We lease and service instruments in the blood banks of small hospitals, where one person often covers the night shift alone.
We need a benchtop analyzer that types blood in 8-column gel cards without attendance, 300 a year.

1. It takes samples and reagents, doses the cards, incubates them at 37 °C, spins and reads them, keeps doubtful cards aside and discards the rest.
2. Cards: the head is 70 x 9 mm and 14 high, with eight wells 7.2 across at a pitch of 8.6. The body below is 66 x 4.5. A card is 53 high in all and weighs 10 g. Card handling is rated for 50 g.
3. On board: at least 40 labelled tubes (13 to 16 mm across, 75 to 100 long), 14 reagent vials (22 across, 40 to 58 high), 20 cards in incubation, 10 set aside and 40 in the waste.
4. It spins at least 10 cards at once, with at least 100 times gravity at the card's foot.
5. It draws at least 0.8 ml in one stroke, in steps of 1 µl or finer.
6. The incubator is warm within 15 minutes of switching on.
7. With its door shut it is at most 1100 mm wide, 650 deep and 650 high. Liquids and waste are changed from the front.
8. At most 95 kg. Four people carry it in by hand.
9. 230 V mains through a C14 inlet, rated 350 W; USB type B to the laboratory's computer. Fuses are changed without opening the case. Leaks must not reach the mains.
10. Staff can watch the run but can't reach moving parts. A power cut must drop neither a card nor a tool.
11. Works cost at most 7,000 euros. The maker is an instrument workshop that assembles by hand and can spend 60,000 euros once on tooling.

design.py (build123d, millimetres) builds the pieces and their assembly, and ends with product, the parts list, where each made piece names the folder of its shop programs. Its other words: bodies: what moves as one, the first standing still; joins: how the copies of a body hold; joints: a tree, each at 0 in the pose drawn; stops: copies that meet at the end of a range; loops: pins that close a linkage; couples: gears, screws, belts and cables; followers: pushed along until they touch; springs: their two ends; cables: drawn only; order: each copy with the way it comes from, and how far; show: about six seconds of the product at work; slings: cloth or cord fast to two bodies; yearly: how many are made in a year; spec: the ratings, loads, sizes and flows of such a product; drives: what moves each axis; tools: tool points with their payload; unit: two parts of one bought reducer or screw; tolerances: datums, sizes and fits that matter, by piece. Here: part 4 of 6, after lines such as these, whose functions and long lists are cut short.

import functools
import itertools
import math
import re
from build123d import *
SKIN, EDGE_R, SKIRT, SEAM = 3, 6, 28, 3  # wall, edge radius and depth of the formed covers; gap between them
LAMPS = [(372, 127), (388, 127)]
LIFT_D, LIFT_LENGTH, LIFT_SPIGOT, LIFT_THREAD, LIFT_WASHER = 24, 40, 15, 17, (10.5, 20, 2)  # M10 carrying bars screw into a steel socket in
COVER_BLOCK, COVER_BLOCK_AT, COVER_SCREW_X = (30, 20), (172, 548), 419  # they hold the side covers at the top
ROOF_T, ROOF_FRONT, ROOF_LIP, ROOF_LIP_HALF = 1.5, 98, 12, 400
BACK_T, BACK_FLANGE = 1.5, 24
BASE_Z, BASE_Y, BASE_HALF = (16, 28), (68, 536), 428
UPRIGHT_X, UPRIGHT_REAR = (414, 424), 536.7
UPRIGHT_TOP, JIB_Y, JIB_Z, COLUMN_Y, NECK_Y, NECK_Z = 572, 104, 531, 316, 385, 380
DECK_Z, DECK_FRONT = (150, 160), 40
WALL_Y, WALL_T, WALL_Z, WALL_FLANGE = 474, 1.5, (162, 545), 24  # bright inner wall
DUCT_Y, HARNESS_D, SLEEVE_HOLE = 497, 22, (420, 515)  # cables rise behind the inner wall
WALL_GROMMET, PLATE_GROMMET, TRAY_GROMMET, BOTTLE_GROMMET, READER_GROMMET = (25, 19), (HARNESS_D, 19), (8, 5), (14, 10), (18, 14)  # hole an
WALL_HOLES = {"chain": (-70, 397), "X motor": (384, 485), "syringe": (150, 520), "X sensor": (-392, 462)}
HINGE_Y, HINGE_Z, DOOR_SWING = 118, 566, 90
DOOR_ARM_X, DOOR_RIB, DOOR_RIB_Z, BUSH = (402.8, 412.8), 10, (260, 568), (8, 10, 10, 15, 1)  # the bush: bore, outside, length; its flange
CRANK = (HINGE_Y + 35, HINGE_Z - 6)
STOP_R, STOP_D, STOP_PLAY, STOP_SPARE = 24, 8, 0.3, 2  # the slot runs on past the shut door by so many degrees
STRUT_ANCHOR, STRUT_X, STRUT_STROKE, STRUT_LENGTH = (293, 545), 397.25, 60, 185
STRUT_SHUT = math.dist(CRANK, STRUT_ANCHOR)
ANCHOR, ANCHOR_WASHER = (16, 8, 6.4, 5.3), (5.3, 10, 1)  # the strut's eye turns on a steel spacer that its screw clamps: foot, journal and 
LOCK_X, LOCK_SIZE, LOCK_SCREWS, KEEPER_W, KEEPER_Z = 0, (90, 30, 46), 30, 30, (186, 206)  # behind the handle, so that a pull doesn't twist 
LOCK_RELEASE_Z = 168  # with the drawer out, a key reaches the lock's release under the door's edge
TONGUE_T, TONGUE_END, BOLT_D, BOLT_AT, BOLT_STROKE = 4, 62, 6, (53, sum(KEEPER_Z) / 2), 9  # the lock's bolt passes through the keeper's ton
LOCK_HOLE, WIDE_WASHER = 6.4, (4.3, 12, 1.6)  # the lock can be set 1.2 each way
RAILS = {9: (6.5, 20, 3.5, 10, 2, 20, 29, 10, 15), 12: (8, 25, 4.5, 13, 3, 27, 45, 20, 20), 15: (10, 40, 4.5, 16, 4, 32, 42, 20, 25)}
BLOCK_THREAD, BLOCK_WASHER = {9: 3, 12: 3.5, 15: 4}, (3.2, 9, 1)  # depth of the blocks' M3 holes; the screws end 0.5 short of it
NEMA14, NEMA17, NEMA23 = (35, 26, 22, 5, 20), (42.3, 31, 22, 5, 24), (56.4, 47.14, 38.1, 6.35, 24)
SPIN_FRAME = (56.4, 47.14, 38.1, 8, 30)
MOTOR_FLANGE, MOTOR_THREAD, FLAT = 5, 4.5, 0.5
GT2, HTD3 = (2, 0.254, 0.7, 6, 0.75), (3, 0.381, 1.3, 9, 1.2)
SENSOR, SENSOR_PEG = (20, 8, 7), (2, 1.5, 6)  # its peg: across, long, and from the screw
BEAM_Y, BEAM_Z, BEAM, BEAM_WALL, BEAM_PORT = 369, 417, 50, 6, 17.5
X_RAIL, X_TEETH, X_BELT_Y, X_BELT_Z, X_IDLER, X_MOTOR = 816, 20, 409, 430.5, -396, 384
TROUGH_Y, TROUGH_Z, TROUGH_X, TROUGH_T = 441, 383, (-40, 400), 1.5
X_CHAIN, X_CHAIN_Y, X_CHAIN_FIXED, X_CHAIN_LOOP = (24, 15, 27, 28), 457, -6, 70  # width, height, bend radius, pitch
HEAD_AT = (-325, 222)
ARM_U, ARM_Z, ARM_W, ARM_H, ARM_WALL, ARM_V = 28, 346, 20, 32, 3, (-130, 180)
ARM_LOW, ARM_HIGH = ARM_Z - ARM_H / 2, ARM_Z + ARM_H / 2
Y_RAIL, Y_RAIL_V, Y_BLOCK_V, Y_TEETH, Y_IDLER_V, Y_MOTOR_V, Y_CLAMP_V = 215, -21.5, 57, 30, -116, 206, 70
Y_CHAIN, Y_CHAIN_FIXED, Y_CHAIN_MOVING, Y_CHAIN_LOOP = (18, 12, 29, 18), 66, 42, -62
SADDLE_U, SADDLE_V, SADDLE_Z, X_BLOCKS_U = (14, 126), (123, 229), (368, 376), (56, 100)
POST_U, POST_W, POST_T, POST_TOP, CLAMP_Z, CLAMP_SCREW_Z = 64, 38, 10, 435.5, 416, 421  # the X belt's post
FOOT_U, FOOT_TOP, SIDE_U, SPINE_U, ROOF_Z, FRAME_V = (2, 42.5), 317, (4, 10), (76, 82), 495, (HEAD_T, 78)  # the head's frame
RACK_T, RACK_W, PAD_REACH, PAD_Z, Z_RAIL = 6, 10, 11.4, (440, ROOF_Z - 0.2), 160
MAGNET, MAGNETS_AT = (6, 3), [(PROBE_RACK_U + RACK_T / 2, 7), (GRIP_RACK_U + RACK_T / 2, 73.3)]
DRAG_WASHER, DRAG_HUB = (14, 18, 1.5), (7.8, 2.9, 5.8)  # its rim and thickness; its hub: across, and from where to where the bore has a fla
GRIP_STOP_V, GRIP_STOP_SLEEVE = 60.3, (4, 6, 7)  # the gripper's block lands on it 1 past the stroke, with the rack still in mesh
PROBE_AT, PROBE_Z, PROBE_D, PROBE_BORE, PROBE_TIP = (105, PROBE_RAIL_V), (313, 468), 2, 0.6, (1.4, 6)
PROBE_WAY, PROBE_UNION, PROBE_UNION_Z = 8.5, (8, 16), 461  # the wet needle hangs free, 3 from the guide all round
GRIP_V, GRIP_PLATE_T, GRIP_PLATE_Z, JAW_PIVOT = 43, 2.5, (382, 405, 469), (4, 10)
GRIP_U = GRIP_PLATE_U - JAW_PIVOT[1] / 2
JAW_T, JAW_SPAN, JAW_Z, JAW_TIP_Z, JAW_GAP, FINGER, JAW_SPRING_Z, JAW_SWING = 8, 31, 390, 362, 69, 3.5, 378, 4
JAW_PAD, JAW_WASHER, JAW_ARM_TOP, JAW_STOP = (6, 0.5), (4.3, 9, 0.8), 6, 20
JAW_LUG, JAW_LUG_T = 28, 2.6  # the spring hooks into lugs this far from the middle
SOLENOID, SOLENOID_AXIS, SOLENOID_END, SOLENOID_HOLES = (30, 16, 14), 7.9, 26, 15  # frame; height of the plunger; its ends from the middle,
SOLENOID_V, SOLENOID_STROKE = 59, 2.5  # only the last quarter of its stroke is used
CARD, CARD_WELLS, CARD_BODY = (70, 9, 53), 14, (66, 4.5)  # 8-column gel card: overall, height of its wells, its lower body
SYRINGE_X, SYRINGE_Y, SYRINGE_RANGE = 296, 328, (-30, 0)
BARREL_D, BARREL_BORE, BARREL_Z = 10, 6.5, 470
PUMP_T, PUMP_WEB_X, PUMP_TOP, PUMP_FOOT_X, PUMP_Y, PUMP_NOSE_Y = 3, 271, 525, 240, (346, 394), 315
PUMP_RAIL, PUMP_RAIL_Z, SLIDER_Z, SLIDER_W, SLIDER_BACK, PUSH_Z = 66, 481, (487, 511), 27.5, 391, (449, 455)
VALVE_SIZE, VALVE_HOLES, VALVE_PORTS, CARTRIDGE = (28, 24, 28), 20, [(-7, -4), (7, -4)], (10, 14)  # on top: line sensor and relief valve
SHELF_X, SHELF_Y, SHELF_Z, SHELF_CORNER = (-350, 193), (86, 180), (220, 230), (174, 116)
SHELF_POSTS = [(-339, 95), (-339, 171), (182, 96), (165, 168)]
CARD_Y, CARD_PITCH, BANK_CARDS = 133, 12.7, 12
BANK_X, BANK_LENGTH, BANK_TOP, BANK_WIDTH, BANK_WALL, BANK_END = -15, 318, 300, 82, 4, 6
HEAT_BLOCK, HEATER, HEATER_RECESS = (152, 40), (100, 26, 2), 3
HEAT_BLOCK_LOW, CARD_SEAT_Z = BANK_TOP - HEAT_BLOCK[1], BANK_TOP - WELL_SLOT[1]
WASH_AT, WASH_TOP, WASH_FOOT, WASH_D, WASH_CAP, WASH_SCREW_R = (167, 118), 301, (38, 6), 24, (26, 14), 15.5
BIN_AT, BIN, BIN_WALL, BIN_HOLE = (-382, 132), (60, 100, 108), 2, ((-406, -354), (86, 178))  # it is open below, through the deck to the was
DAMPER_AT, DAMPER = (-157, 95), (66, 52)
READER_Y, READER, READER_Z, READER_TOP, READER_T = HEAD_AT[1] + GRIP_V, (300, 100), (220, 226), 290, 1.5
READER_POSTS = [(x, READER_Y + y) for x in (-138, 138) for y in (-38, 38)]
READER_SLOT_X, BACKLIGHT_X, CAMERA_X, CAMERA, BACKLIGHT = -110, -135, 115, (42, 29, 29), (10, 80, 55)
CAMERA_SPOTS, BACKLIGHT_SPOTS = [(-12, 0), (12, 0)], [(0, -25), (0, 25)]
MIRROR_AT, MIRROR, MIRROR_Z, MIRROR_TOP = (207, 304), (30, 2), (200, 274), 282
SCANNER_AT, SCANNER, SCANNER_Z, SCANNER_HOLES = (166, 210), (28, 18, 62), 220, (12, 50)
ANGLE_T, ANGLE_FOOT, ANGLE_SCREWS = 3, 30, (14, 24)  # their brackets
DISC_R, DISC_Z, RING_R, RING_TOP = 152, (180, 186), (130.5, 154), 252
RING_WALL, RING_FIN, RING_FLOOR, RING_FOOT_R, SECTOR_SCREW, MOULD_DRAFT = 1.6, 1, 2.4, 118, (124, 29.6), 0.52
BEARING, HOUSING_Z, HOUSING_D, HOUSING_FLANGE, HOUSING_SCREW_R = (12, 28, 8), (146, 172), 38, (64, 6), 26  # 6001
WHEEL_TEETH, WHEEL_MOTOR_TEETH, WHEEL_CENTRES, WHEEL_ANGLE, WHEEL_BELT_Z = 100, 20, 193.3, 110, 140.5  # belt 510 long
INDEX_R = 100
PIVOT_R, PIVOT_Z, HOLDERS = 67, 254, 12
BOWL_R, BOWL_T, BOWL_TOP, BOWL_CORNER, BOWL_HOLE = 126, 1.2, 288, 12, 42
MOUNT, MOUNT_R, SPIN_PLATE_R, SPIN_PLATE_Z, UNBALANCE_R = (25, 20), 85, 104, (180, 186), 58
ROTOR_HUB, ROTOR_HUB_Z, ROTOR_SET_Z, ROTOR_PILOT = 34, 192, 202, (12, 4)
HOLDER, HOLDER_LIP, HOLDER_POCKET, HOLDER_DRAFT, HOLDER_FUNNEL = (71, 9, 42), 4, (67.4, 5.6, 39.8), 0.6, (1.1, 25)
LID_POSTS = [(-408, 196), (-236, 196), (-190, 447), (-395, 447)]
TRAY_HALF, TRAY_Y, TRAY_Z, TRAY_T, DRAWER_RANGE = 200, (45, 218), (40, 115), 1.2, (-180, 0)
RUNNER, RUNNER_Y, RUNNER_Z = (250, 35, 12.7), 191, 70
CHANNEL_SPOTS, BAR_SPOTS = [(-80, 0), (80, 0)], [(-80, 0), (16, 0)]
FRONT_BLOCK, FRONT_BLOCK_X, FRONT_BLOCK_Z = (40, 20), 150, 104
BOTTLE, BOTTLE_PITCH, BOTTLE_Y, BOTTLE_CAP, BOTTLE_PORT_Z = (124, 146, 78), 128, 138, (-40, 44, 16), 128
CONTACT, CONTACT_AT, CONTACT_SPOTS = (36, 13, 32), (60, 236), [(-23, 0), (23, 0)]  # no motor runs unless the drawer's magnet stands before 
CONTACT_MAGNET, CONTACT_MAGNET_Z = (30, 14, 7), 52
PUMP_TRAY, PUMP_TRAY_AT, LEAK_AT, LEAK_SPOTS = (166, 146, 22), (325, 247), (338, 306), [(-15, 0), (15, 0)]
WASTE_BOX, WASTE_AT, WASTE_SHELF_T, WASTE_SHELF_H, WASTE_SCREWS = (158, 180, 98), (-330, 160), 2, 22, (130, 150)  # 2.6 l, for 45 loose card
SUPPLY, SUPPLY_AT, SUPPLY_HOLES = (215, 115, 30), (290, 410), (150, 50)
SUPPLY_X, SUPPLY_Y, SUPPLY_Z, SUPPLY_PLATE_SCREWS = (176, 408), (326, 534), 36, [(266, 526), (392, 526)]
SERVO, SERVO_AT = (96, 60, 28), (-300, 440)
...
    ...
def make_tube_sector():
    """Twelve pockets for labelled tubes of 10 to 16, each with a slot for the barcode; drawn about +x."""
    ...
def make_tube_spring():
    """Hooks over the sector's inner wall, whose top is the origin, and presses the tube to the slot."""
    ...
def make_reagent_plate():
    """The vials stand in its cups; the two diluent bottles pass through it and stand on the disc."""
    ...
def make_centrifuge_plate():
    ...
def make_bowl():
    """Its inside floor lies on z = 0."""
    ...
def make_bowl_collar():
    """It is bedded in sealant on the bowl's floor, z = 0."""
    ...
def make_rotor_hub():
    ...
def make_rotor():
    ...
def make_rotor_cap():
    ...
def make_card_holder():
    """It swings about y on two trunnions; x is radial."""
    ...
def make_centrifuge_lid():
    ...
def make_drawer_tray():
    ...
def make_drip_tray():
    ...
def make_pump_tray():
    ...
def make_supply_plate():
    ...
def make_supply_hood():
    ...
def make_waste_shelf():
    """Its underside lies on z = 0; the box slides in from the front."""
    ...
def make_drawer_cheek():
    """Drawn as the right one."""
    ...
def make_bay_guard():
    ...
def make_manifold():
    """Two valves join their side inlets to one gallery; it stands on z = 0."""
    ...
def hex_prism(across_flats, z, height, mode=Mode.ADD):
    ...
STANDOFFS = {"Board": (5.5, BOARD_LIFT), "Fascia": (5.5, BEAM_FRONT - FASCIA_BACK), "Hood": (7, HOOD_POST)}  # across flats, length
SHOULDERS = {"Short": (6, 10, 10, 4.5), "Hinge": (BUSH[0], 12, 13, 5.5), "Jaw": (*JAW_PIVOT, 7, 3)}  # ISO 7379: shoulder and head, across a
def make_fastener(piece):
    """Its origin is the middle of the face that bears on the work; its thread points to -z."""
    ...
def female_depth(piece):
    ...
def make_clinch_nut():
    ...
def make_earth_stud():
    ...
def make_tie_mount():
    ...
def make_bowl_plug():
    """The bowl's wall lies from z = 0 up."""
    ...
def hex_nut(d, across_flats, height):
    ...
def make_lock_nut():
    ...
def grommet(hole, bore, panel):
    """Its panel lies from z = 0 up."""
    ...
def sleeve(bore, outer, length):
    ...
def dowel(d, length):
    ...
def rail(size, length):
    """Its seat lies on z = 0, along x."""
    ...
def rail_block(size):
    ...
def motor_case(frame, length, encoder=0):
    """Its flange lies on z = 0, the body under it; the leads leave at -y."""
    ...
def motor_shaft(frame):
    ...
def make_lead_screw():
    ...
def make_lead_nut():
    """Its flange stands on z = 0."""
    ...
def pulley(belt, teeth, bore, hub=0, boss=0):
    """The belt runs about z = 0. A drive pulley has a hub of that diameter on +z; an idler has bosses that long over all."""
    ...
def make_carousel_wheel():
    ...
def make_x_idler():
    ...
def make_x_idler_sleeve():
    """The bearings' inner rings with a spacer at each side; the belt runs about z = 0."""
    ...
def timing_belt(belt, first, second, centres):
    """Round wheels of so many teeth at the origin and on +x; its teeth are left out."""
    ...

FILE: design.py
def energy_chain(size, lower, upper):
    """Its loop bulges to +x from x = 0; the runs reach back by lower and upper to their end brackets. It lies on z = 0."""
    width, tall, r, pitch = size
    with BuildPart() as chain:
        path = Wire([Edge.make_line((8 - lower, 0, tall / 2), (0, 0, tall / 2)), Edge.make_three_point_arc((0, 0, tall / 2), (r, 0, tall / 2 + r), (0, 0, tall / 2 + 2 * r)),
                     Edge.make_line((0, 0, tall / 2 + 2 * r), (8 - upper, 0, tall / 2 + 2 * r))])
        count = round(path.length / pitch)
        pins = [path @ (k / count) for k in range(count + 1)]
        for k, (a, b) in enumerate(zip(pins, pins[1:])):
            length, step = (b - a).length, 0.5 * (k % 2)
            with Locations(at((a + b) / 2, (b - a).cross(Y), b - a)):
                with GridLocations(1, width - 2 - 2 * step, 1, 2):  # side plates, inner and outer in turn
                    Box(length + tall / 3, 2, tall - 1.4 - step)
                with Locations(*[(0, 0, s * (tall / 2 - 0.85)) for s in SIDES]):  # cross bars
                    Box(length / 2, width - 1.5, 1.5)
        for x, z in ((-lower, 0), (-upper, 2 * r)):  # end brackets
            block((x - 6, x + 9), about(0, width - 0.4), (z, z + 2))
            rod((x, 0, z), Z, CLEARANCE[3], 2, CUT)
    return chain.part


def make_sensor():
    with BuildPart() as sensor:
        block(about(0, SENSOR[0]), about(0, SENSOR[1]), (0, SENSOR[2]))
        Hole(1.7)
        rod((SENSOR_PEG[2], 0, 0), -Z, *SENSOR_PEG[:2])
    return sensor.part


LOCK_SPOTS = [(s * LOCK_SCREWS, 0) for s in SIDES]
BOLT_PLACE = LOCK_PLACE.inverse() * at((LOCK_X + TONGUE_T, *BOLT_AT), -X)


def make_door_lock():
    with BuildPart() as lock:
        add(cased(LOCK_SIZE, LOCK_SPOTS, depth=10))
        block(about(0, TONGUE_T + 2), (-LOCK_SIZE[1], TONGUE_END + 2 - LOCK_PLACE.position.Y), (KEEPER_Z[0] - 2 - DECK_Z[1], LOCK_SIZE[2]), CUT)
        add(BOLT_PLACE * Pos(0, 0, -0.05) * dowel(BOLT_D + 0.1, 24.1 + BOLT_STROKE), mode=CUT)
        with BuildSketch(facing(-LOCK_SIZE[1] / 2)):  # manual release
            with Locations((0, LOCK_RELEASE_Z - DECK_Z[1])):
                RegularPolygon(2, 6, major_radius=False)
        extrude(amount=-4, mode=CUT)
    return lock.part


def make_lock_bolt():
    return dowel(BOLT_D, 24)


def make_cartridge():
    """A small unit that screws into an M6 port."""
    with BuildPart() as cartridge:
        hex_prism(CARTRIDGE[0], 0, 5)
        add(spun([(0.5, -6), (3, -6), (3, 0), (CARTRIDGE[0] / 2 - 0.5, 0), (CARTRIDGE[0] / 2 - 0.5, CARTRIDGE[1]), (0, CARTRIDGE[1]), (0, -1), (0.5, -1)]))
    return cartridge.part


def make_waste_box():
    with BuildPart() as box:
        add(cased(WASTE_BOX, r=6))
        fillet(box.edges().group_by(Axis.Z)[0], 3)
        with BuildSketch(level(1.6)):
            RectangleRounded(WASTE_BOX[0] - 3.2, WASTE_BOX[1] - 3.2, 4.4)
        extrude(amount=WASTE_BOX[2], mode=CUT)
        with BuildSketch(facing(2 - WASTE_BOX[1] / 2)):  # grip
            with Locations((0, WASTE_BOX[2] - 20)):
                SlotOverall(50, 18)
        extrude(amount=3, mode=CUT)
    return box.part


def make_mirror():
    with BuildPart() as glass:
        block((ANGLE_T, ANGLE_T + MIRROR[1]), about(0, MIRROR[0] - 2), [z - DECK_Z[1] for z in MIRROR_Z])
    return glass.part


def cased(size, holes=(), d=4, depth=6, r=2):
    """A unit's case that stands on z = 0, with tapped holes in its underside."""
    with BuildPart() as case:
        with BuildSketch():
            RectangleRounded(*size[:2], r)
        extrude(amount=size[2])
        for x, y in holes:
            rod((x, y, 0), Z, d, depth, CUT)
    return case.part


def footed(size, holes, t=2, d=4.5):
    """A unit's case on a thin foot with holes."""
    with BuildPart() as unit:
        add(cased(size))
        with BuildSketch():
            RectangleRounded(2 * max(abs(x) for x, _ in holes) + 10, 2 * max(abs(y) for _, y in holes) + 10, 2)
            with Locations(*holes):
                Circle(d / 2, mode=CUT)
        extrude(amount=t)
    return unit.part


SOLENOID_SPOTS = [(s * SOLENOID_HOLES / 2, 0) for s in SIDES]


def make_solenoid():
    with BuildPart() as frame:
        add(cased(SOLENOID, SOLENOID_SPOTS, 3, 2, 0.5))
        rod((-SOLENOID[0] / 2, 0, SOLENOID_AXIS), X, 2.2, SOLENOID[0], CUT)
        rod((-6, 0, SOLENOID_AXIS), X, 5.7, SOLENOID[0], CUT)
    return frame.part


def make_solenoid_plunger():
    with BuildPart() as plunger:
        rod((SOLENOID_STROKE - SOLENOID_END, 0, SOLENOID_AXIS), X, 2, SOLENOID_END)
        rod((SOLENOID_STROKE - 6, 0, SOLENOID_AXIS), X, 5.5, SOLENOID_END + 6)
    return plunger.part


def make_jaw_pad():
    """Drawn on its jaw."""
    face, top = JAW_SPAN - JAW_GAP / 2, JAW_SPRING_Z - JAW_Z - 9
    with BuildPart() as pad:
        block((face - JAW_PAD[1], face), (top - JAW_PAD[0], top), about(0, JAW_T))
    return pad.part


def make_syringe_valve():
    with BuildPart() as valve:
        add(cased(VALVE_SIZE, [(s * VALVE_HOLES / 2, 0) for s in SIDES], 3))
        rod((0, 0, 0), Z, 6, 7, CUT)
        for x, y in VALVE_PORTS:
            rod((x, y, VALVE_SIZE[2]), -Z, 6, 7, CUT)
        for s in SIDES:  # ports
            rod((s * VALVE_SIZE[0] / 2, 0, 15), s * X, 7, 6)
    return valve.part


def make_syringe_barrel():
    """It hangs from z = 0."""
    length, r = PUMP_TOP - BARREL_Z, BARREL_D / 2
    return spun([(0.5, 6), (3, 6), (3, 0), (r, 0), (r, -14), (r - 0.5, -14), (r - 0.5, 5 - length), (r, 5 - length), (r, -length), (BARREL_BORE / 2, -length), (BARREL_BORE / 2, -10), (0.5, -8)])


def make_syringe_plunger():
    """It stands on z = 0."""
    top, r = PUMP_TOP - 11 - PUSH_Z[1], BARREL_BORE / 2 - 0.02
    return spun([(1.5, 0), (3.5, 0), (3.5, 7), (2, 8), (2, top - 6), (r, top - 6), (r, top), (0, top), (0, 5.5), (1.5, 5.5)])


def make_strut_tube():
    """Its eye lies at the origin, about z; it points along x."""
    with BuildPart() as tube:
        add(Pos(0, 0, -3) * sleeve(ANCHOR[1] + 0.1, 14, 6))
        block((5, 16), (-3, 3), (-3, 3))
        rod((16, 0, 0), X, 15, STRUT_LENGTH - STRUT_STROKE - 35)
        rod((20, 0, 0), X, 6.1, STRUT_LENGTH, CUT)
    return tube.part


def make_strut_rod():
    with BuildPart() as piston:
        add(Pos(STRUT_SHUT, 0, -3) * sleeve(6.1, 12, 6))
        rod((STRUT_SHUT - 5, 0, 0), -X, 6, STRUT_LENGTH - 85)
    return piston.part


def make_bush():
    """Its flange stands on z = 0."""
    bore, outside, length, flange, t = BUSH
    return spun([(bore / 2 + 0.025, t - length), (outside / 2, t - length), (outside / 2, 0), (flange / 2, 0), (flange / 2, t), (bore / 2 + 0.025, t)])


def bearing_ring(outer):
    bore, outside, width = BEARING
    return sleeve(17.2, outside, width) if outer else sleeve(bore, 17.1, width)


def make_runner(inner):
    """Along x; the drawer's side lies on z = 0."""
    length, tall, thick = RUNNER
    with BuildPart() as member:
        if inner:
            block(about(0, length), about(0, 12), (0, 8))
            block(about(0, length), about(0, 24), (4, 7))
        else:
            block(about(0, length), about(0, tall), (2, thick))
            block(about(0, length), about(0, 12.2), (0, 8.1), CUT)
            block(about(0, length), about(0, 24.2), (3.9, 7.1), CUT)
        for x, _ in BAR_SPOTS if inner else CHANNEL_SPOTS:
            rod((x, 0, 0), Z, 4, thick, CUT)
    return member.part


def make_bottle():
    (cap_y, cap_d, cap_h), port = BOTTLE_CAP, BOTTLE_PORT_Z - BOTTLE_Z
    with BuildPart() as bottle:
        add(cased(BOTTLE, r=12))
        fillet(bottle.edges().group_by(Axis.Z)[-1], 8)
        fillet(bottle.edges().group_by(Axis.Z)[0], 3)
        with BuildSketch(level(1.2)):
            RectangleRounded(BOTTLE[0] - 2.4, BOTTLE[1] - 2.4, 11)
        extrude(amount=BOTTLE[2] - 6, mode=CUT)
        rod((0, cap_y, BOTTLE[2]), Z, cap_d, cap_h)  # vented cap; its dip tube and level switch are left out
        rod((0, cap_y, port + 3), -Z, 4, cap_h + 4, CUT)
        rod((0, cap_y, port), Y, 3.2, cap_d, CUT)
    return bottle.part


def make_fan():
    with BuildPart() as fan:
        add(cased((FAN[0], FAN[0], FAN[1]), grid(FAN_HOLES, FAN_HOLES), depth=FAN[1], r=4))
        rod((0, 0, 0), Z, FAN[0] - 4, FAN[1], CUT)
        rod((0, 0, 0), Z, 32, FAN[1] - 2)
        with PolarLocations(27, 4, 45):
            Box(26, 3, 3, align=(Align.CENTER, Align.CENTER, Align.MIN))
        with Locations((0, 0, 14)):
            with PolarLocations(25, 7):
                Box(22, 18, 1, rotation=(40, 0, 0))
    return fan.part


def make_mains_inlet():
    """Its flange lies on z = 0."""
    with BuildPart() as inlet:
        with BuildSketch():
            RectangleRounded(INLET_CUT[0] + 3.5, INLET_CUT[1] + 4, 3)
            SlotCenterToCenter(INLET_HOLES, 10)
        extrude(amount=3)
        clearance("inlet", place=INLET_PLACE)
        with BuildSketch():
            RectangleRounded(INLET_CUT[0] - 0.4, INLET_CUT[1] - 0.4, 2.5)
        extrude(amount=-30)
        block(about(0, 24), (6, 22), (-13, 3), CUT)  # C14 socket
        block(about(0, 24), (-4, 4), (3, 3.6))  # fuse drawer
        block(about(0, 18), (-20, -8), (3, 7))  # rocker
    return inlet.part


def make_backlight():
    """It hangs from z = 0."""
    with BuildPart() as backlight:
        with BuildSketch():
            RectangleRounded(*BACKLIGHT[:2], 1)
        extrude(amount=-BACKLIGHT[2])
        for x, y in BACKLIGHT_SPOTS:
            rod((x, y, 0), -Z, 3, 6, CUT)
        block((BACKLIGHT[0] / 2 - 1, BACKLIGHT[0]), about(0, BACKLIGHT[1] - 6), (8 - BACKLIGHT[2], -2), CUT)  # diffuser
    return backlight.part


def make_camera():
    """It hangs from z = 0 and looks to -x."""
    with BuildPart() as camera:
        add(Rot(180, 0, 0) * cased(CAMERA, CAMERA_SPOTS, 3, 5))
        rod((-CAMERA[0] / 2, 0, -CAMERA[2] / 2), -X, 28, 40)  # C-mount lens
    return camera.part


def make_scanner():
    """Its back lies on x = 0, and it looks to -x."""
    deep, wide, tall = SCANNER
    with BuildPart() as scanner:
        add(Pos(-deep / 2, 0, 0) * cased(SCANNER))
        block((-deep, 1 - deep), about(0, wide - 6), (8, tall - 14), CUT)  # window
        for z in SCANNER_HOLES:
            rod((0, 0, z), -X, 3, 6, CUT)
    return scanner.part


def make_damper():
    r, tall = DAMPER[0] / 2, DAMPER[1]
    with BuildPart() as damper:
        add(spun([(0, 0), (r, 0), (r, tall - 8), (r - 4, tall - 4), (r - 16, tall), (0, tall)]))
        block(about(0, 10), (-r, r - 50), (tall - 3, tall), CUT)
        for s in SIDES:
            rod((s * 20, 0, 0), Z, 4, 10, CUT)
    return damper.part


def make_gel_card():
    """Its shoulder lies on z = 0."""
    with BuildPart() as card:
        with BuildSketch():
            SlotOverall(*CARD[:2])
        extrude(amount=CARD_WELLS)
        with BuildSketch():
            SlotOverall(*CARD_BODY)
        extrude(amount=CARD_WELLS - CARD[2])
        with Locations((0, 0, CARD_WELLS)):
            with GridLocations(8.6, 1, 8, 1):
                Hole(3.6, CARD_WELLS - 2)
                Hole(1.5, CARD_WELLS + 16)
    return card.part


def make_buffer():
    return spun([(0, -3), (4.2, -3), (5, 0), (0, 0)])


def make_lamp():
    return spun([(0, -1), (1.9, -1), (1.9, 0), (1.5, 0), (1.5, 3), (0.8, 4), (0, 4.2)])


def make_earth_terminal():
    with BuildPart() as terminal:
        add(sleeve(4.3, 8, 1))
        block((3, 10), (-2, 2), (0, 1))
        rod((9, 0, 2), X, 4, 8)
    return terminal.part

# ================================================================ assembly
FASTENERS = sorted({piece for piece, *_ in SCREWS.values()})
COPIES = {}  # each set's copies, by name
for _name, (_piece, _seats, *_) in SCREWS.items():
    _before = sum(len(COPIES[other]) for other in COPIES if SCREWS[other][0] == _piece)
    COPIES[_name] = [f"{_piece}-{_before + k + 1}" for k in range(len(_seats))]

UPRIGHT_T = UPRIGHT_X[1] - UPRIGHT_X[0]
CLINCHED = {  # the sheet that holds a set's nuts, and the screws' grip
    "inner wall": ("Inner wall-1", UPRIGHT_T + WALL_T), "trough": ("Inner wall-1", TROUGH_T + WALL_T),
    "rear panel": ("Rear panel-1", UPRIGHT_T + BACK_T), "top cover": ("Top cover-1", UPRIGHT_T + ROOF_T), "hatch": ("Rear panel-1", 2 * BACK_T)}
HARD_CLINCHED = [name for name, (sheet, _) in CLINCHED.items() if sheet == "Inner wall-1"]  # stainless sheet takes hardened nuts
PLAIN_CLINCHED = [name for name in CLINCHED if name not in HARD_CLINCHED]
TIED = {"wall ties": WALL_T, "wall strip": 2 * WALL_T, "reader ties": READER_T}  # the screws that end in tie mounts, and their grip
STRUT_WAY = Vector(0, CRANK[0] - STRUT_ANCHOR[0], CRANK[1] - STRUT_ANCHOR[1]).normalized()
STRUT_PLACES = [at((s * STRUT_X, *STRUT_ANCHOR), X, STRUT_WAY) for s in SIDES]
JAW_PLACES = [at((GRIP_U, GRIP_V + s * JAW_SPAN, JAW_Z), -s * X, -s * Y) for s in SIDES]
CLIP_AT = RING_R[0] + (RING_TOP - DISC_Z[1]) * tan(MOULD_DRAFT) + RING_WALL / 2
LAMP_PLACES = [at((x, front_y(z, SKIN) + 0.3, z), -Y) for x, z in LAMPS]
PLATE_GROMMETS = {  # the plate that holds each; all are 10 thick
    Pos(*DECK_HOLES["heaters"], SHELF_Z[0]): "Card shelf-1", at((-UPRIGHT_X[1], *SLEEVE_HOLE), X): "Upright-1", **{Pos(*p, DECK_Z[0]): "Deck-1" for p in DECK_HOLES.values()}}
CRANK_SPACER = DOOR_ARM_X[0] - STRUT_X - 3.15
LOADED = (0, HOLDERS // 2)  # the holders that carry a card
Z_MOTOR_PLACES, BOWL_FLOOR = [PROBE_MOTOR_PLACE, GRIP_MOTOR_PLACE], Pos(0, 0, SPIN_PLATE_Z[1] + BOWL_T)


def screws(piece):
    return [STAND * unit * at(point, -way) * make_fastener(piece) for name, seats, unit, _ in SCREWS.values() if name == piece for point, way in seats]


def copies(shape, places, unit=CABINET):
    return [STAND * unit * place * shape for place in places]


def under(name, grip=0):
    """Places on the axes of a set of screws, so far past their seats."""
    return [at(point + way * grip, way) for point, way in SCREWS[name][1]]


def pins(name):
    d, length, seats, unit, *_ = DOWELS[name]
    return copies(dowel(d, length), [at(point, way) for point, way in seats], unit)


def half_turn(x, y):
    return Pos(x, y) * Rot(0, 0, 180) * Pos(-x, -y)


if __name__ == "__main__":
    assembly = Compound(children=[
        STAND * make_base_plate(),  # Base plate
        *copies(make_upright(), [LEFT_UPRIGHT, CABINET]),  # Upright
        STAND * make_deck(),  # Deck
        *pins("base"),  # Base pin
        *pins("deck"),  # Deck pin
        STAND * make_inner_wall(),  # Inner wall
        STAND * make_wall_strip(),  # Wall strip
        STAND * make_rear_panel(),  # Rear panel
        STAND * make_fuse_hatch(),  # Fuse hatch
        STAND * make_top_cover(),  # Top cover
        STAND * make_left_cover(),  # Left cover
        STAND * make_right_cover(),  # Right cover
        *copies(make_cover_block(), [half_turn(0, COVER_BLOCK_AT[0]), CABINET]),  # Cover block
        *copies(make_lifting_socket(), under("lifting sockets", UPRIGHT_T)),  # Lifting socket
        *copies(sleeve(*LIFT_WASHER), under("side covers")),  # Cover washer
        STAND * make_bay_guard(),  # Bay guard
        *copies(make_clinch_nut(), [place for name in PLAIN_CLINCHED for place in under(name, CLINCHED[name][1])]),  # Clinch nut
        *copies(make_clinch_nut(), [place for name in HARD_CLINCHED for place in under(name, CLINCHED[name][1])]),  # Hard clinch nut
        *copies(make_tie_mount(), [at(p + w * grip, w, X) for name, grip in TIED.items() for p, w in SCREWS[name][1]]),  # Tie mount
        STAND * make_door(),  # Door
        STAND * make_window_pane(),  # Window pane
        STAND * HANDLE_PLACE * make_handle(),  # Handle
        *copies(make_door_arm(), [at((x, HINGE_Y, HINGE_Z), X, Y) for x in (-DOOR_ARM_X[1], DOOR_ARM_X[0])]),  # Door arm
        *copies(make_bush(), [at((s * DOOR_ARM_X[1], HINGE_Y, HINGE_Z), s * X) for s in SIDES]),  # Hinge bush
        *copies(dowel(STOP_D, 20), [at((s * UPRIGHT_X[1], HINGE_Y, HINGE_Z - STOP_R), -s * X) for s in SIDES]),  # Door stop pin
        *copies(make_strut_tube(), STRUT_PLACES),  # Gas spring tube
        *copies(make_strut_rod(), STRUT_PLACES),  # Gas spring rod
        *copies(sleeve(6.1, 10, CRANK_SPACER), [at((s * DOOR_ARM_X[0], *CRANK), -s * X) for s in SIDES]),  # Crank spacer
        *copies(make_anchor_spacer(), [at((s * UPRIGHT_X[0], *STRUT_ANCHOR), -s * X) for s in SIDES]),  # Anchor spacer
        *copies(sleeve(*ANCHOR_WASHER), under("anchors")),  # Anchor washer
        STAND * Pos(LOCK_X, 0, 0) * make_lock_keeper(),  # Lock keeper
        STAND * LOCK_PLACE * make_door_lock(),  # Door lock
        *copies(sleeve(*WIDE_WASHER), under("lock")),  # Wide washer
        STAND * LOCK_PLACE * BOLT_PLACE * make_lock_bolt(),  # Lock bolt
        STAND * make_blue_front(),  # Blue front
        *copies(make_front_block(), [Pos(s * FRONT_BLOCK_X, 0, 0) for s in SIDES]),  # Front block
        *copies(make_lamp(), LAMP_PLACES),  # Status lamp
        STAND * make_drawer_tray(),  # Drawer tray
        *copies(make_drawer_cheek(), [half_turn(0, RUNNER_Y), CABINET]),  # Drawer cheek
        *copies(make_runner(False), RUNNER_PLACES),  # Runner channel
        *copies(make_runner(True), RUNNER_PLACES),  # Runner bar
        STAND * Pos(0, sum(TRAY_Y) / 2, TRAY_Z[0] + TRAY_T) * make_drip_tray(),  # Drip tray
        *copies(make_bottle(), [Pos(x, BOTTLE_Y, BOTTLE_Z) for x in BOTTLES_X]),  # Bottle
        STAND * Pos(*WASTE_AT, WASTE_Z - WASTE_SHELF_T) * make_waste_shelf(),  # Waste shelf
        STAND * Pos(*WASTE_AT, WASTE_Z) * make_waste_box(),  # Waste box
        STAND * make_supply_plate(),  # Supply plate
        STAND * make_supply_hood(),  # Supply hood
        STAND * Pos(*SUPPLY_AT, SUPPLY_Z) * cased(SUPPLY, grid(*SUPPLY_HOLES), depth=5),  # Power supply
        STAND * BOARD_PLACES[0][0] * make_main_board(),  # Main board
        STAND * BOARD_PLACES[1][0] * make_drive_board(),  # Drive board
        STAND * Pos(*SERVO_AT, BASE_Z[1]) * footed(SERVO, [(s * (SERVO[0] / 2 + 5), 0) for s in SIDES]),  # Servo driver
        STAND * Pos(*CONTACT_AT, BASE_Z[1]) * footed(CONTACT, CONTACT_SPOTS),  # Drawer contact
        STAND * at((CONTACT_AT[0], TRAY_Y[1], CONTACT_MAGNET_Z), Y, X) * cased(CONTACT_MAGNET),  # Drawer magnet
        *copies(footed(PUMP_SIZE, [(0, s * (PUMP_SIZE[1] / 2 + 5)) for s in SIDES]), [Pos(*p, WET_Z) for p in PUMPS_AT]),  # Diaphragm pump
        STAND * Pos(*PUMP_TRAY_AT, BASE_Z[1]) * make_pump_tray(),  # Pump tray
        STAND * Pos(*LEAK_AT, WET_Z) * footed(SENSOR, LEAK_SPOTS, d=CLEARANCE[3]),  # Leak sensor
        STAND * Pos(*MANIFOLD_AT, WET_Z) * make_manifold(),  # Manifold
        *copies(footed(VALVE, VALVE_SPOTS, 3, 3.4), VALVE_PLACES),  # Manifold valve
        *copies(make_fan(), FAN_PLACES),  # Fan
        STAND * INLET_PLACE * make_mains_inlet(),  # Mains inlet
        *copies(hex_nut(3, 5.5, 2.4), under("inlet", 3 + BACK_T)),  # Inlet nut
        *copies(make_earth_terminal(), [place * Pos(0, 0, LOCK_WASHER[2]) for place in EARTH_PLACES]),  # Earth terminal
        *copies(sleeve(*LOCK_WASHER), EARTH_PLACES),  # Lock washer
        STAND * EARTH_PLACES[-2] * Pos(0, 0, 1 + LOCK_WASHER[2]) * hex_nut(4, 7, 3.2),  # Earth nut
        STAND * at(*EARTH_STUD_SEAT) * make_earth_stud(),  # Earth stud
        *copies(grommet(*WALL_GROMMET, WALL_T), [at((x, WALL_Y, z), Y) for x, z in WALL_HOLES.values()]),  # Wall grommet
        *copies(grommet(*TRAY_GROMMET, TRAY_T), [at((TRAY_HOLE[0], y, TRAY_HOLE[1]), Y) for y in (TRAY_Y[0], TRAY_Y[1] - TRAY_T)]),  # Tray grommet
        *copies(grommet(*BOTTLE_GROMMET, TRAY_T), [at((x, TRAY_Y[1] - TRAY_T, BOTTLE_PORT_Z), Y) for x in BOTTLES_X]),  # Bottle grommet
        *copies(grommet(*PLATE_GROMMET, UPRIGHT_T), PLATE_GROMMETS),  # Plate grommet
        STAND * Pos(CAMERA_X, READER_Y, READER_Z[0]) * grommet(*READER_GROMMET, READER_Z[1] - READER_Z[0]),  # Reader grommet
        STAND * make_beam(),  # Beam
        *pins("beam"),  # Beam pin
        STAND * X_RAIL_PLACE * rail(15, X_RAIL),  # X rail
        *copies(rail_block(15), X_BLOCK_PLACES, GANTRY),  # X block
        STAND * make_x_motor_plate(),  # X motor plate
        STAND * make_x_idler_plate(),  # X idler plate
        STAND * X_MOTOR_PLACE * motor_case(NEMA23, 56, 18),  # X motor
        STAND * X_MOTOR_PLACE * motor_shaft(NEMA23),  # X motor shaft
        STAND * X_PULLEY_PLACE * pulley(HTD3, X_TEETH, NEMA23[3], 16),  # X pulley
        STAND * Pos(X_IDLER, X_BELT_Y, X_BELT_Z) * make_x_idler(),  # X idler
        STAND * Pos(X_IDLER, X_BELT_Y, X_BELT_Z) * make_x_idler_sleeve(),  # X idler sleeve
        STAND * Pos(X_IDLER, X_BELT_Y, X_BELT_Z) * timing_belt(HTD3, X_TEETH, X_TEETH, X_MOTOR - X_IDLER),  # X belt

        *copies(make_buffer(), [at((s * UPRIGHT_X[0], NECK_Y - 2, sum(SADDLE_Z) / 2), s * X) for s in SIDES]),  # X buffer
        STAND * make_chain_trough(),  # Chain trough
        STAND * Pos(X_CHAIN_LOOP, X_CHAIN_Y, TROUGH_Z + TROUGH_T) * energy_chain(X_CHAIN, X_CHAIN_LOOP - X_CHAIN_FIXED, X_CHAIN_LOOP - HEAD_AT[0] - POST_U),  # X chain
        STAND * Pos(X_CHAIN_FIXED, X_CHAIN_Y, TROUGH_Z + TROUGH_T + 2) * hex_nut(3, 5.5, 2.4),  # Chain nut
        STAND * make_fascia(),  # Fascia
        STAND * make_left_fascia_block(),  # Left fascia block
        STAND * make_right_fascia_block(),  # Right fascia block
        STAND * make_hose_clamp(),  # Hose clamp
        STAND * GANTRY * make_saddle(),  # Saddle
        *pins("arm"),  # Arm pin
        *pins("X flag"),  # X flag pin
        STAND * GANTRY * make_belt_post(),  # Belt post
        STAND * GANTRY * make_x_belt_clamp(),  # X belt clamp
        STAND * GANTRY * make_chain_bracket(),  # Chain bracket
        STAND * GANTRY * make_arm(),  # Arm
        STAND * GANTRY * Y_RAIL_PLACE * rail(12, Y_RAIL),  # Y rail
        STAND * GANTRY * Y_BLOCK_PLACE * rail_block(12),  # Y block
        STAND * GANTRY * make_y_motor_plate(),  # Y motor plate
        STAND * GANTRY * Y_MOTOR_PLACE * motor_case(NEMA17, 40, 16),  # Y motor
        STAND * GANTRY * Y_MOTOR_PLACE * motor_shaft(NEMA17),  # Y motor shaft
        STAND * GANTRY * Y_PULLEY_PLACE * pulley(GT2, Y_TEETH, NEMA17[3], 16),  # Y pulley
        STAND * GANTRY * at((ARM_U, Y_IDLER_V, ARM_Z), X, Y) * pulley(GT2, Y_TEETH, 5.04, boss=ARM_W - 2 * ARM_WALL - 0.4),  # Y idler
        STAND * GANTRY * at((ARM_U - ARM_W / 2, Y_IDLER_V, ARM_Z), X, Y) * dowel(5, ARM_W),  # Idler pin
        STAND * GANTRY * at((ARM_U, Y_IDLER_V, ARM_Z), X, Y) * timing_belt(GT2, Y_TEETH, Y_TEETH, Y_MOTOR_V - Y_IDLER_V),  # Y belt
        STAND * GANTRY * make_y_belt_clamp(),  # Y belt clamp
        STAND * GANTRY * make_y_belt_cap(),  # Y belt cap
        STAND * GANTRY * at((ARM_U, Y_CHAIN_LOOP, ARM_HIGH), Z, -Y) * energy_chain(Y_CHAIN, Y_CHAIN_FIXED - Y_CHAIN_LOOP, Y_CHAIN_MOVING - Y_CHAIN_LOOP),  # Y chain
        STAND * GANTRY * make_head_foot(),  # Head foot
        STAND * GANTRY * make_head_side(),  # Head side
        STAND * GANTRY * make_head_roof(),  # Head roof
        *copies(dowel(*MAGNET), [Pos(u, v, ROOF_Z) for u, v in MAGNETS_AT], GANTRY),  # Parking magnet
        STAND * GANTRY * make_head_spine(),  # Head spine
        *pins("gripper stop"),  # Gripper stop pin
        STAND * GANTRY * at((SPINE_U[0], GRIP_STOP_V, GRIP_STOP_Z), -X) * sleeve(*GRIP_STOP_SLEEVE),  # Gripper stop sleeve
        STAND * GANTRY * make_head_cover(),  # Head cover
        STAND * GANTRY * make_head_cap(),  # Head cap
        STAND * GANTRY * make_chain_shoe(),  # Chain shoe
        STAND * GANTRY * HEAD_BOARD_PLACE * make_head_board(),  # Head board
        *copies(motor_case(NEMA14, 28), Z_MOTOR_PLACES, GANTRY),  # Z motor
        *copies(motor_shaft(NEMA14), Z_MOTOR_PLACES, GANTRY),  # Z motor shaft
        *copies(make_pinion(), [PROBE_PINION_PLACE, GRIP_PINION_PLACE], GANTRY),  # Pinion
        *copies(make_drag_washer(), [place * Pos(0, 0, MOTOR_PILOT) for place in Z_MOTOR_PLACES], GANTRY),  # Drag washer
        *copies(make_drag_spring(), [place * Pos(0, 0, MOTOR_PILOT + DRAG_WASHER[2]) for place in Z_MOTOR_PLACES], GANTRY),  # Drag spring
        *copies(rail(9, Z_RAIL), [PROBE_RAIL_PLACE, GRIP_RAIL_PLACE], GANTRY),  # Z rail
        *copies(rail_block(9), [PROBE_BLOCK_PLACE, GRIP_BLOCK_PLACE], GANTRY),  # Z block
        STAND * GANTRY * make_probe_rack(),  # Probe rack
        STAND * GANTRY * make_probe_holder(),  # Probe holder
        STAND * GANTRY * Pos(*PROBE_AT, PROBE_Z[0]) * make_probe(),  # Probe
        STAND * GANTRY * Pos(*PROBE_AT, PROBE_UNION_Z) * sleeve(PROBE_D, *PROBE_UNION),  # Probe union
        STAND * GANTRY * make_probe_guide(),  # Probe guide
        STAND * GANTRY * make_gripper_rack(),  # Gripper rack
        STAND * GANTRY * make_gripper_plate(),  # Gripper plate
        *copies(sleeve(*BLOCK_WASHER), under("gripper rack"), GANTRY),  # Block washer
        STAND * GANTRY * JAW_PLACES[0] * make_front_jaw(),  # Front jaw
        STAND * GANTRY * JAW_PLACES[1] * make_rear_jaw(),  # Rear jaw
        *copies(make_jaw_pad(), JAW_PLACES, GANTRY),  # Jaw pad
        *copies(sleeve(*JAW_WASHER), [at((GRIP_U + k * (JAW_T / 2 + 0.1), GRIP_V + s * JAW_SPAN, JAW_Z), k * X) for k in (1, -1) for s in SIDES], GANTRY),  # Jaw washer
        *copies(make_lock_nut(), under("jaws", GRIP_PLATE_T) + under("jaw stop", GRIP_PLATE_T), GANTRY),  # Jaw nut
        STAND * GANTRY * at((GRIP_U, GRIP_V - JAW_LUG, JAW_SPRING_Z), Y) * make_jaw_spring(),  # Jaw spring
        STAND * GANTRY * SOLENOID_PLACE * make_solenoid(),  # Solenoid
        STAND * GANTRY * SOLENOID_PLACE * make_solenoid_plunger(),  # Solenoid plunger
        *copies(make_sensor(), [unit * place for unit, _, place in SENSOR_PLACES.values()]),  # Sensor
        STAND * make_pump_frame(),  # Pump frame
        STAND * PUMP_RAIL_PLACE * rail(9, PUMP_RAIL),  # Pump rail
        STAND * PUMP_BLOCK_PLACE * rail_block(9),  # Pump block
        STAND * make_pump_slider(),  # Pump slider
        STAND * PUMP_MOTOR_PLACE * motor_case(NEMA17, 34),  # Pump motor
        STAND * PUMP_MOTOR_PLACE * make_lead_screw(),  # Lead screw
        STAND * Pos(SYRINGE_X, BEAM_Y, SLIDER_Z[1]) * make_lead_nut(),  # Lead nut
        STAND * Pos(SYRINGE_X, SYRINGE_Y, PUMP_TOP) * make_syringe_valve(),  # Syringe valve
        STAND * Pos(SYRINGE_X, SYRINGE_Y, PUMP_TOP) * Pos(*VALVE_PORTS[0], VALVE_SIZE[2]) * make_cartridge(),  # Line sensor
        STAND * Pos(SYRINGE_X, SYRINGE_Y, PUMP_TOP) * Pos(*VALVE_PORTS[1], VALVE_SIZE[2]) * make_cartridge(),  # Relief valve
        STAND * Pos(SYRINGE_X, SYRINGE_Y, PUMP_TOP) * make_syringe_barrel(),  # Syringe barrel
        STAND * Pos(SYRINGE_X, SYRINGE_Y, PUSH_Z[1]) * make_syringe_plunger(),  # Syringe plunger
        *copies(make_post(), [Pos(*p, DECK_Z[1]) for p in SHELF_POSTS + READER_POSTS]),  # Post
        STAND * make_card_shelf(),  # Card shelf
        STAND * make_review_rack(),  # Review rack
        *copies(make_review_wall(), [Pos(REVIEW_WALLS_X[0] - REVIEW_WALLS_X[1], 0, 0), CABINET]),  # Review wall
        *copies(make_bank_end(), [Pos(BANK_ENDS_X[0] - BANK_ENDS_X[1], 0, 0), CABINET]),  # Bank end
        *copies(make_bank_wall(), [CABINET, half_turn(BANK_X, CARD_Y)]),  # Bank wall
        *copies(make_heat_block(), [Pos(x - HEAT_BLOCKS_X[0], 0, 0) for x in HEAT_BLOCKS_X]),  # Heat block
        *copies(cased(HEATER), [at((x, BANK_FRONT + BANK_WIDTH - HEATER_RECESS, HEAT_BLOCK_LOW + HEATER[1] / 2), Y, X) for x in HEAT_BLOCKS_X]),  # Heater mat
        STAND * make_incubator_case(),  # Incubator case
        STAND * Pos(*WASH_AT, SHELF_TOP) * make_wash_station(),  # Wash station
        STAND * Pos(*BIN_AT, DECK_Z[1]) * make_card_bin(),  # Card bin
        STAND * Pos(*DAMPER_AT, DECK_Z[1]) * make_damper(),  # Pulse damper
        STAND * make_reader_plate(),  # Reader plate
        STAND * make_reader_hood(),  # Reader hood
        STAND * make_reader_guide(),  # Reader guide
        STAND * Pos(CAMERA_X, READER_Y, READER_TOP - READER_T) * make_camera(),  # Camera
        STAND * Pos(BACKLIGHT_X, READER_Y, READER_TOP - READER_T) * make_backlight(),  # Backlight
        STAND * SCANNER_PLACE * make_scanner_bracket(),  # Scanner bracket
        STAND * SCANNER_PLACE * Pos(0, 0, SCANNER_Z - DECK_Z[1]) * make_scanner(),  # Barcode scanner
        STAND * MIRROR_PLACE * make_mirror_bracket(),  # Mirror bracket
        STAND * MIRROR_PLACE * make_mirror(),  # Scanner mirror
        STAND * make_label_tab(),  # Label tab
        STAND * CAROUSEL * make_carousel_housing(),  # Carousel housing
        *copies(bearing_ring(True), [Pos(0, 0, HOUSING_Z[0]), Pos(0, 0, HOUSING_Z[1] - BEARING[2])], CAROUSEL),  # Bearing outer ring
        *copies(bearing_ring(False), [Pos(0, 0, HOUSING_Z[0]), Pos(0, 0, HOUSING_Z[1] - BEARING[2])], CAROUSEL),  # Bearing inner ring
        STAND * CAROUSEL * make_carousel_shaft(),  # Carousel shaft
        STAND * CAROUSEL * WHEEL_PLACE * make_carousel_wheel(),  # Carousel wheel
        STAND * CAROUSEL * WHEEL_PLATE_PLACE * make_carousel_motor_plate(),  # Carousel motor plate
        STAND * CAROUSEL * WHEEL_MOTOR_PLACE * motor_case(NEMA17, 48, 16),  # Carousel motor
        STAND * CAROUSEL * WHEEL_MOTOR_PLACE * motor_shaft(NEMA17),  # Carousel motor shaft
        STAND * CAROUSEL * WHEEL_PULLEY_PLACE * pulley(GT2, WHEEL_MOTOR_TEETH, NEMA17[3], 16),  # Carousel pulley
        STAND * CAROUSEL * Pos(0, 0, WHEEL_BELT_Z) * Rot(0, 0, WHEEL_ANGLE) * timing_belt(GT2, WHEEL_TEETH, WHEEL_MOTOR_TEETH, WHEEL_CENTRES),  # Carousel belt
        STAND * CAROUSEL * make_carousel_disc(),  # Carousel disc
        STAND * CAROUSEL * Pos(-INDEX_R, 0, DISC_Z[1] - 16) * dowel(5, 16),  # Index pin
        *copies(make_tube_sector(), SECTOR_PLACES, CAROUSEL),  # Tube sector
        *copies(make_tube_spring(), [p * Rot(0, 0, a) * Pos(CLIP_AT, 0, RING_TOP) for p in SECTOR_PLACES for a in TUBE_ANGLES], CAROUSEL),  # Tube spring
        *copies(make_reagent_post(), [Pos(*p, DISC_Z[1]) for p in REAGENT_POSTS], CAROUSEL),  # Reagent post
        STAND * CAROUSEL * make_reagent_plate(),  # Reagent plate
        STAND * CENTRIFUGE * make_centrifuge_plate(),  # Centrifuge plate
        STAND * CENTRIFUGE * UNBALANCE_PLACE * make_sensor(),  # Unbalance sensor
        STAND * CENTRIFUGE * SPIN_MOTOR_PLACE * motor_case(SPIN_FRAME, 76, 18),  # Centrifuge motor
        STAND * CENTRIFUGE * SPIN_MOTOR_PLACE * motor_shaft(SPIN_FRAME),  # Centrifuge motor shaft
        STAND * CENTRIFUGE * BOWL_FLOOR * make_bowl(),  # Bowl
        STAND * CENTRIFUGE * BOWL_FLOOR * make_bowl_collar(),  # Bowl collar
        STAND * CENTRIFUGE * at((BOWL_R, 0, ROTOR_SET_Z), X) * make_bowl_plug(),  # Bowl plug
        STAND * CENTRIFUGE * make_rotor_hub(),  # Rotor hub
        STAND * CENTRIFUGE * make_rotor(),  # Rotor
        STAND * CENTRIFUGE * make_rotor_cap(),  # Rotor cap
        *copies(make_card_holder(), HOLDER_PLACES, CENTRIFUGE),  # Card holder
        *copies(make_gel_card(), [HOLDER_PLACES[k] * Pos(0, 0, HOLDER_LIP) for k in LOADED], CENTRIFUGE),  # Gel card
        *copies(make_lid_post(), [Pos(*p, DECK_Z[1]) for p in LID_POSTS]),  # Lid post
        STAND * make_centrifuge_lid(),  # Centrifuge lid
        *screws("Board standoff M3x6"),  # Board standoff M3x6
        *screws("Button screw M3x5"),  # Button screw M3x5
        *screws("Button screw M3x6"),  # Button screw M3x6
        *screws("Button screw M3x8"),  # Button screw M3x8
        *screws("Button screw M3x10"),  # Button screw M3x10
        *screws("Button screw M3x12"),  # Button screw M3x12
        *screws("Button screw M4x6"),  # Button screw M4x6
        *screws("Button screw M4x8"),  # Button screw M4x8
        *screws("Button screw M4x10"),  # Button screw M4x10
        *screws("Button screw M4x12"),  # Button screw M4x12
        *screws("Button screw M4x14"),  # Button screw M4x14
        *screws("Button screw M4x16"),  # Button screw M4x16
        *screws("Button screw M4x18"),  # Button screw M4x18
        *screws("Button screw M6x12"),  # Button screw M6x12
        *screws("Button screw M10x16"),  # Button screw M10x16
        *screws("Cap screw M3x6"),  # Cap screw M3x6
        *screws("Cap screw M3x8"),  # Cap screw M3x8
        *screws("Cap screw M3x10"),  # Cap screw M3x10
        *screws("Cap screw M3x12"),  # Cap screw M3x12
        *screws("Cap screw M3x14"),  # Cap screw M3x14
        *screws("Cap screw M3x16"),  # Cap screw M3x16
        *screws("Cap screw M3x20"),  # Cap screw M3x20
        *screws("Cap screw M3x30"),  # Cap screw M3x30
        *screws("Cap screw M4x8"),  # Cap screw M4x8
        *screws("Cap screw M4x10"),  # Cap screw M4x10
        *screws("Cap screw M4x12"),  # Cap screw M4x12
        *screws("Cap screw M4x16"),  # Cap screw M4x16
        *screws("Cap screw M4x20"),  # Cap screw M4x20
        *screws("Cap screw M4x25"),  # Cap screw M4x25
        *screws("Cap screw M4x60"),  # Cap screw M4x60
        *screws("Cap screw M5x12"),  # Cap screw M5x12
        *screws("Cap screw M5x14"),  # Cap screw M5x14
        *screws("Cap screw M5x30"),  # Cap screw M5x30
        *screws("Cap screw M6x25"),  # Cap screw M6x25
        *screws("Cap screw M6x30"),  # Cap screw M6x30
        *screws("Countersunk screw M3x4"),  # Countersunk screw M3x4
        *screws("Countersunk screw M3x8"),  # Countersunk screw M3x8
        *screws("Countersunk screw M3x12"),  # Countersunk screw M3x12
        *screws("Countersunk screw M3x16"),  # Countersunk screw M3x16
        *screws("Countersunk screw M4x12"),  # Countersunk screw M4x12
        *screws("Countersunk screw M4x16"),  # Countersunk screw M4x16
        *screws("Countersunk screw M4x20"),  # Countersunk screw M4x20
        *screws("Countersunk screw M4x30"),  # Countersunk screw M4x30
        *screws("Countersunk screw M5x25"),  # Countersunk screw M5x25
        *screws("Set screw M10x25"),  # Set screw M10x25
        *screws("Fascia standoff M3x6"),  # Fascia standoff M3x6
        *screws("Hinge shoulder screw M6x11"),  # Hinge shoulder screw M6x11
        *screws("Hood standoff M4x6"),  # Hood standoff M4x6
        *screws("Jaw pivot screw M3x7"),  # Jaw pivot screw M3x7
        *screws("Knurled screw M5x10"),  # Knurled screw M5x10
        *screws("Levelling foot M10x22"),  # Levelling foot M10x22
        *screws("Rubber mount M6x18"),  # Rubber mount M6x18
        *screws("Set screw M3x3"),  # Set screw M3x3
        *screws("Set screw M3x5"),  # Set screw M3x5
        *screws("Set screw M3x10"),  # Set screw M3x10
        *screws("Set screw M5x12"),  # Set screw M5x12
        *screws("Short shoulder screw M5x9.5"),  # Short shoulder screw M5x9.5
        *screws("Tube fitting M6x6"),  # Tube fitting M6x6
    ])


# ================================================================ product
ALU, SHEET_ALU, STEEL, STAINLESS, ACETAL = "aluminium 6061-T6", "aluminium 5052-H32", "steel DC01", "stainless steel 304", "acetal (POM)"
SILVER, GREY, PALE, BLACK = "#a9a9b0 paint", "#9d9da8 paint", "#cfd0da paint", "#26262b paint"
MADE = {  # material and finish
    "Base plate": (ALU, "aluminium"), "Upright": (ALU, "#55555c paint"), "Deck": (ALU, BLACK), "Inner wall": (STAINLESS, "stainless steel"),
    "Rear panel": (STEEL, GREY), "Top cover": (STEEL, GREY), "Left cover": ("ABS", GREY), "Right cover": ("ABS", GREY),
    "Door": ("ABS", SILVER), "Window pane": ("acrylic", "clear"), "Handle": ("aluminium 6061-T4", "polished aluminium"), "Door arm": (ALU, "aluminium"),
    "Lock keeper": ("mild steel S235", "zinc steel"), "Blue front": ("ABS", "#3a72d0 paint"), "Front block": ("ABS", "white plastic"),
    "Drawer tray": (STAINLESS, "stainless steel"), "Drawer cheek": (SHEET_ALU, "aluminium"), "Manifold": ("acrylic", "clear"),
    "Main board": ("FR4", "green"), "Drive board": ("FR4", "green"), "Head board": ("FR4", "green"),
    "Beam": (ALU, "aluminium"), "X motor plate": (ALU, "aluminium"), "X idler plate": (ALU, "aluminium"), "Chain trough": ("galvanised steel DX51D", "zinc steel"),
    "Fascia": (SHEET_ALU, PALE), "Left fascia block": (ALU, "aluminium"), "Right fascia block": (ALU, "aluminium"), "Hose clamp": (ALU, "aluminium"),
    "Saddle": (ALU, "aluminium"), "Belt post": (ALU, "aluminium"), "X belt clamp": (ALU, "aluminium"), "Chain bracket": (ALU, "aluminium"),
    "Arm": (ALU, "aluminium"), "Y motor plate": (ALU, "aluminium"), "Y belt clamp": (ALU, "aluminium"), "Y belt cap": (ALU, "aluminium"),
    "Head foot": (ALU, "aluminium"), "Head side": (ALU, "aluminium"), "Head roof": (ALU, "aluminium"), "Head spine": (ALU, BLACK),
    "Head cover": (SHEET_ALU, PALE), "Head cap": (ACETAL, "#2b2b30 plastic"), "Chain shoe": (ALU, "aluminium"),
    "Pinion": ("brass C360", "brass"), "Probe rack": ("steel C45", "blackened steel"), "Gripper rack": ("steel C45", "blackened steel"),
    "Probe holder": (ACETAL, "black plastic"), "Probe": ("stainless steel 316", "stainless steel"), "Probe guide": (ACETAL, "black plastic"),
    "Gripper plate": (ALU, "aluminium"), "Front jaw": ("PA6", "black plastic"), "Rear jaw": ("PA6", "black plastic"), "Jaw spring": (STAINLESS, "stainless steel"),
    "Pump frame": ("mild steel S235", BLACK), "Pump slider": (ALU, BLACK),
    "Post": (ALU, "aluminium"), "Lid post": (ALU, "aluminium"), "Card shelf": (ALU, "aluminium"), "Review rack": (ALU, "aluminium"), "Review wall": (ALU, "aluminium"),
    "Cover block": ("ABS", "white plastic"), "Bank end": (ACETAL, "#e4e4ea plastic"), "Bank wall": (ACETAL, "white plastic"), "Heat block": (ALU, "aluminium"),
    "Incubator case": (SHEET_ALU, "#a8a9b6 paint"), "Wash station": (ACETAL, "white plastic"), "Card bin": (ALU, "aluminium"),
    "Reader plate": (ALU, BLACK), "Reader hood": (SHEET_ALU, BLACK), "Label tab": (SHEET_ALU, "#b5dccd paint"),
    "Carousel housing": (ALU, "aluminium"), "Carousel shaft": ("stainless steel 303", "stainless steel"), "Carousel disc": (ALU, "aluminium"),
    "Tube sector": ("ABS", "#dcdce2 plastic"), "Tube spring": ("phosphor bronze", "nickel"), "Reagent plate": (ACETAL, "#c4c4cc plastic"), "Reagent post": (ALU, "aluminium"),
    "Centrifuge plate": (ALU, "aluminium"), "Bowl": (STAINLESS, "stainless steel"), "Rotor hub": (ALU, "aluminium"), "Rotor": ("aluminium 7075-T6", "aluminium"),
    "Card holder": ("PA6-GF30", "black plastic"), "Centrifuge lid": ("PC", "#38383f plastic"),
    "Carousel motor plate": (ALU, "aluminium"), "Bay guard": ("galvanised steel DX51D", "zinc steel"),
    "Lifting socket": ("free-cutting steel 11SMnPb30", "zinc steel"), "Anchor spacer": ("stainless steel 303", "stainless steel"), "Fuse hatch": (STEEL, GREY),
    "Wall strip": (STAINLESS, "stainless steel"), "Drag spring": (STAINLESS, "stainless steel"), "Drag washer": ("PA6", "white plastic"), "Reader guide": (ALU, "black aluminium"),
    "Mirror bracket": (SHEET_ALU, "aluminium"), "Scanner bracket": (SHEET_ALU, "aluminium"), "Bowl collar": ("PVC", "grey plastic"), "Rotor cap": (ALU, "aluminium"),
    "Drip tray": ("PP", "white plastic"), "Pump tray": ("PP", "white plastic"), "Waste shelf": (SHEET_ALU, "aluminium"),
    "Supply plate": (ALU, "aluminium"), "Supply hood": ("galvanised steel DX51D", "zinc steel"),
}
EXTRAS = {"Tube spring": {"flexible": True}, "Left cover": {"inside": "#55555c paint"}, "Right cover": {"inside": "#55555c paint"}}


def thread(d, start, way, length, male=False, pitch=None):
    return {"male": male, "d": d, "pitch": pitch or PITCH[d], "from": list(Vector(start)), "to": list(Vector(start) + way * length)}


def holes(d, points, z, way, length):
    return [thread(d, (x, y, z), way, length) for x, y in points]


def unit(name, material, finish, grams=None, threads=(), **more):
    return {"bought": name, "material": material, "finish": finish, **({"grams": grams} if grams else {}), **({"threads": list(threads)} if threads else {}), **more}


def fastener_entry(piece):
    d, length = thread_of(piece)
    kind, male = piece.split()[0], thread(d, (0, 0, 0), -Z, length, True)
    standards = {"Cap": "ISO4762", "Button": "ISO7380", "Countersunk": "ISO10642", "Set": "ISO4026"}
    if kind in standards:
        return {"bought": f"{standards[kind]} M{d}x{length:g}", "finish": "stainless steel"}
    if kind in STANDOFFS:
        tall = STANDOFFS[kind][1]
        return unit(f"male-female hexagon standoff M{d} x {tall:g} + {length:g}", "brass", "nickel", threads=[male, thread(d, (0, 0, tall), -Z, female_depth(piece))])
    if kind in SHOULDERS:
        return unit(f"shoulder screw {SHOULDERS[kind][0]} x {SHOULDERS[kind][1]:g}, M{d}, 12.9", "alloy steel 12.9", "blackened steel", threads=[male])
    return {"Knurled": unit("knurled socket screw M5 x 10", "stainless steel", "stainless steel", threads=[male]),
            "Rubber": unit("rubber buffer mount 25 x 20 M6, 70 Shore A, stud 18 mm and tapped hole", "rubber", "black rubber", 30, [male, thread(6, (0, 0, MOUNT[1]), -Z, 6)]),
            "Levelling": unit("levelling foot M10 with lock nut, base 40, rubber pad, 300 kg", "steel", "black rubber", 60, [male]),
            "Tube": unit("barbed tube fitting M6 with O-ring, for 1.6 bore", "PP", "white plastic", threads=[male])}[kind]


def rail_pair(axis, size, length, grams):
    name = f"profile rail and carriage miniature {size}, {length} long"
    return {f"{axis} rail": unit(name, "bearing steel", "ground steel", grams[0]),
            f"{axis} block": unit(name, "bearing steel", "ground steel", grams[1], holes(3, grid(*RAILS[size][7:]), RAILS[size][3], -Z, BLOCK_THREAD[size]))}


def motor_pair(piece, name, frame, grams):
    tapped_holes = holes(3, grid(frame[1], frame[1]), 0, -Z, MOTOR_THREAD) if frame[0] < 50 else ()
    return {piece: unit(name, "laminated steel", "black paint", grams, tapped_holes), f"{piece} shaft": unit(name, "steel", "ground steel")}


def pulley_entry(name, belt, bore, hub):
    return unit(name, "aluminium", "aluminium", threads=[thread(3, (bore / 2, 0, belt[3] / 2 + 4.5), X, (hub - bore) / 2)])


LEAD_UNIT, STRUT_UNIT = "lead screw stepper motor 17 x 34, Tr8 x 2, 70 long, 24 V 1 A", "lid gas strut 6/15, eye ends, stroke 60, length 185, 90 N, damped, for any position"
RUNNER_UNIT = "ball-bearing drawer slide 35 x 12.7 x 250, opens 180, with hold-in detent and M4 threads, 25 kg"
SOLENOID_UNIT, SYRINGE_UNIT = "pull or push solenoid 24 V, 5 W, frame 30 x 16 x 14, without spring", "glass syringe 1 ml, stroke 30, PTFE piston"
LOCK_UNIT = "solenoid guard lock 1000 N, locked by its spring and released by 24 V 6 W, with safety contact and manual release"
X_IDLER_UNIT = "idler pulley with two shielded ball bearings and steel spacers, for HTD 3M, bore 6"
CONTACT_UNIT = "coded magnetic safety switch 24 V, on a foot, closes within 8 of its magnet"
BOUGHT = {
    **{piece: fastener_entry(piece) for piece in FASTENERS},
    **rail_pair("X", 15, X_RAIL, (865, 59)), **rail_pair("Y", 12, Y_RAIL, (140, 54)), **rail_pair("Z", 9, Z_RAIL, (61, 16)), **rail_pair("Pump", 9, PUMP_RAIL, (25, 16)),
    **motor_pair("X motor", "NEMA 23 stepper motor 56 x 56 with encoder, 1.2 N m, 2 A", NEMA23, 750),
    **motor_pair("Y motor", "NEMA 17 stepper motor 42 x 40 with encoder, 0.42 N m, 1.5 A", NEMA17, 320),
    **motor_pair("Z motor", "NEMA 14 stepper motor 35 x 28, 0.12 N m, 0.8 A", NEMA14, 130),
    **motor_pair("Carousel motor", "NEMA 17 stepper motor 42 x 48 with encoder, 0.55 N m, 1.5 A", NEMA17, 400),
    **motor_pair("Centrifuge motor", "brushless servo motor 57 x 76 with absolute encoder 14 bit, 24 V 60 W, 0.25 N m", SPIN_FRAME, 950),
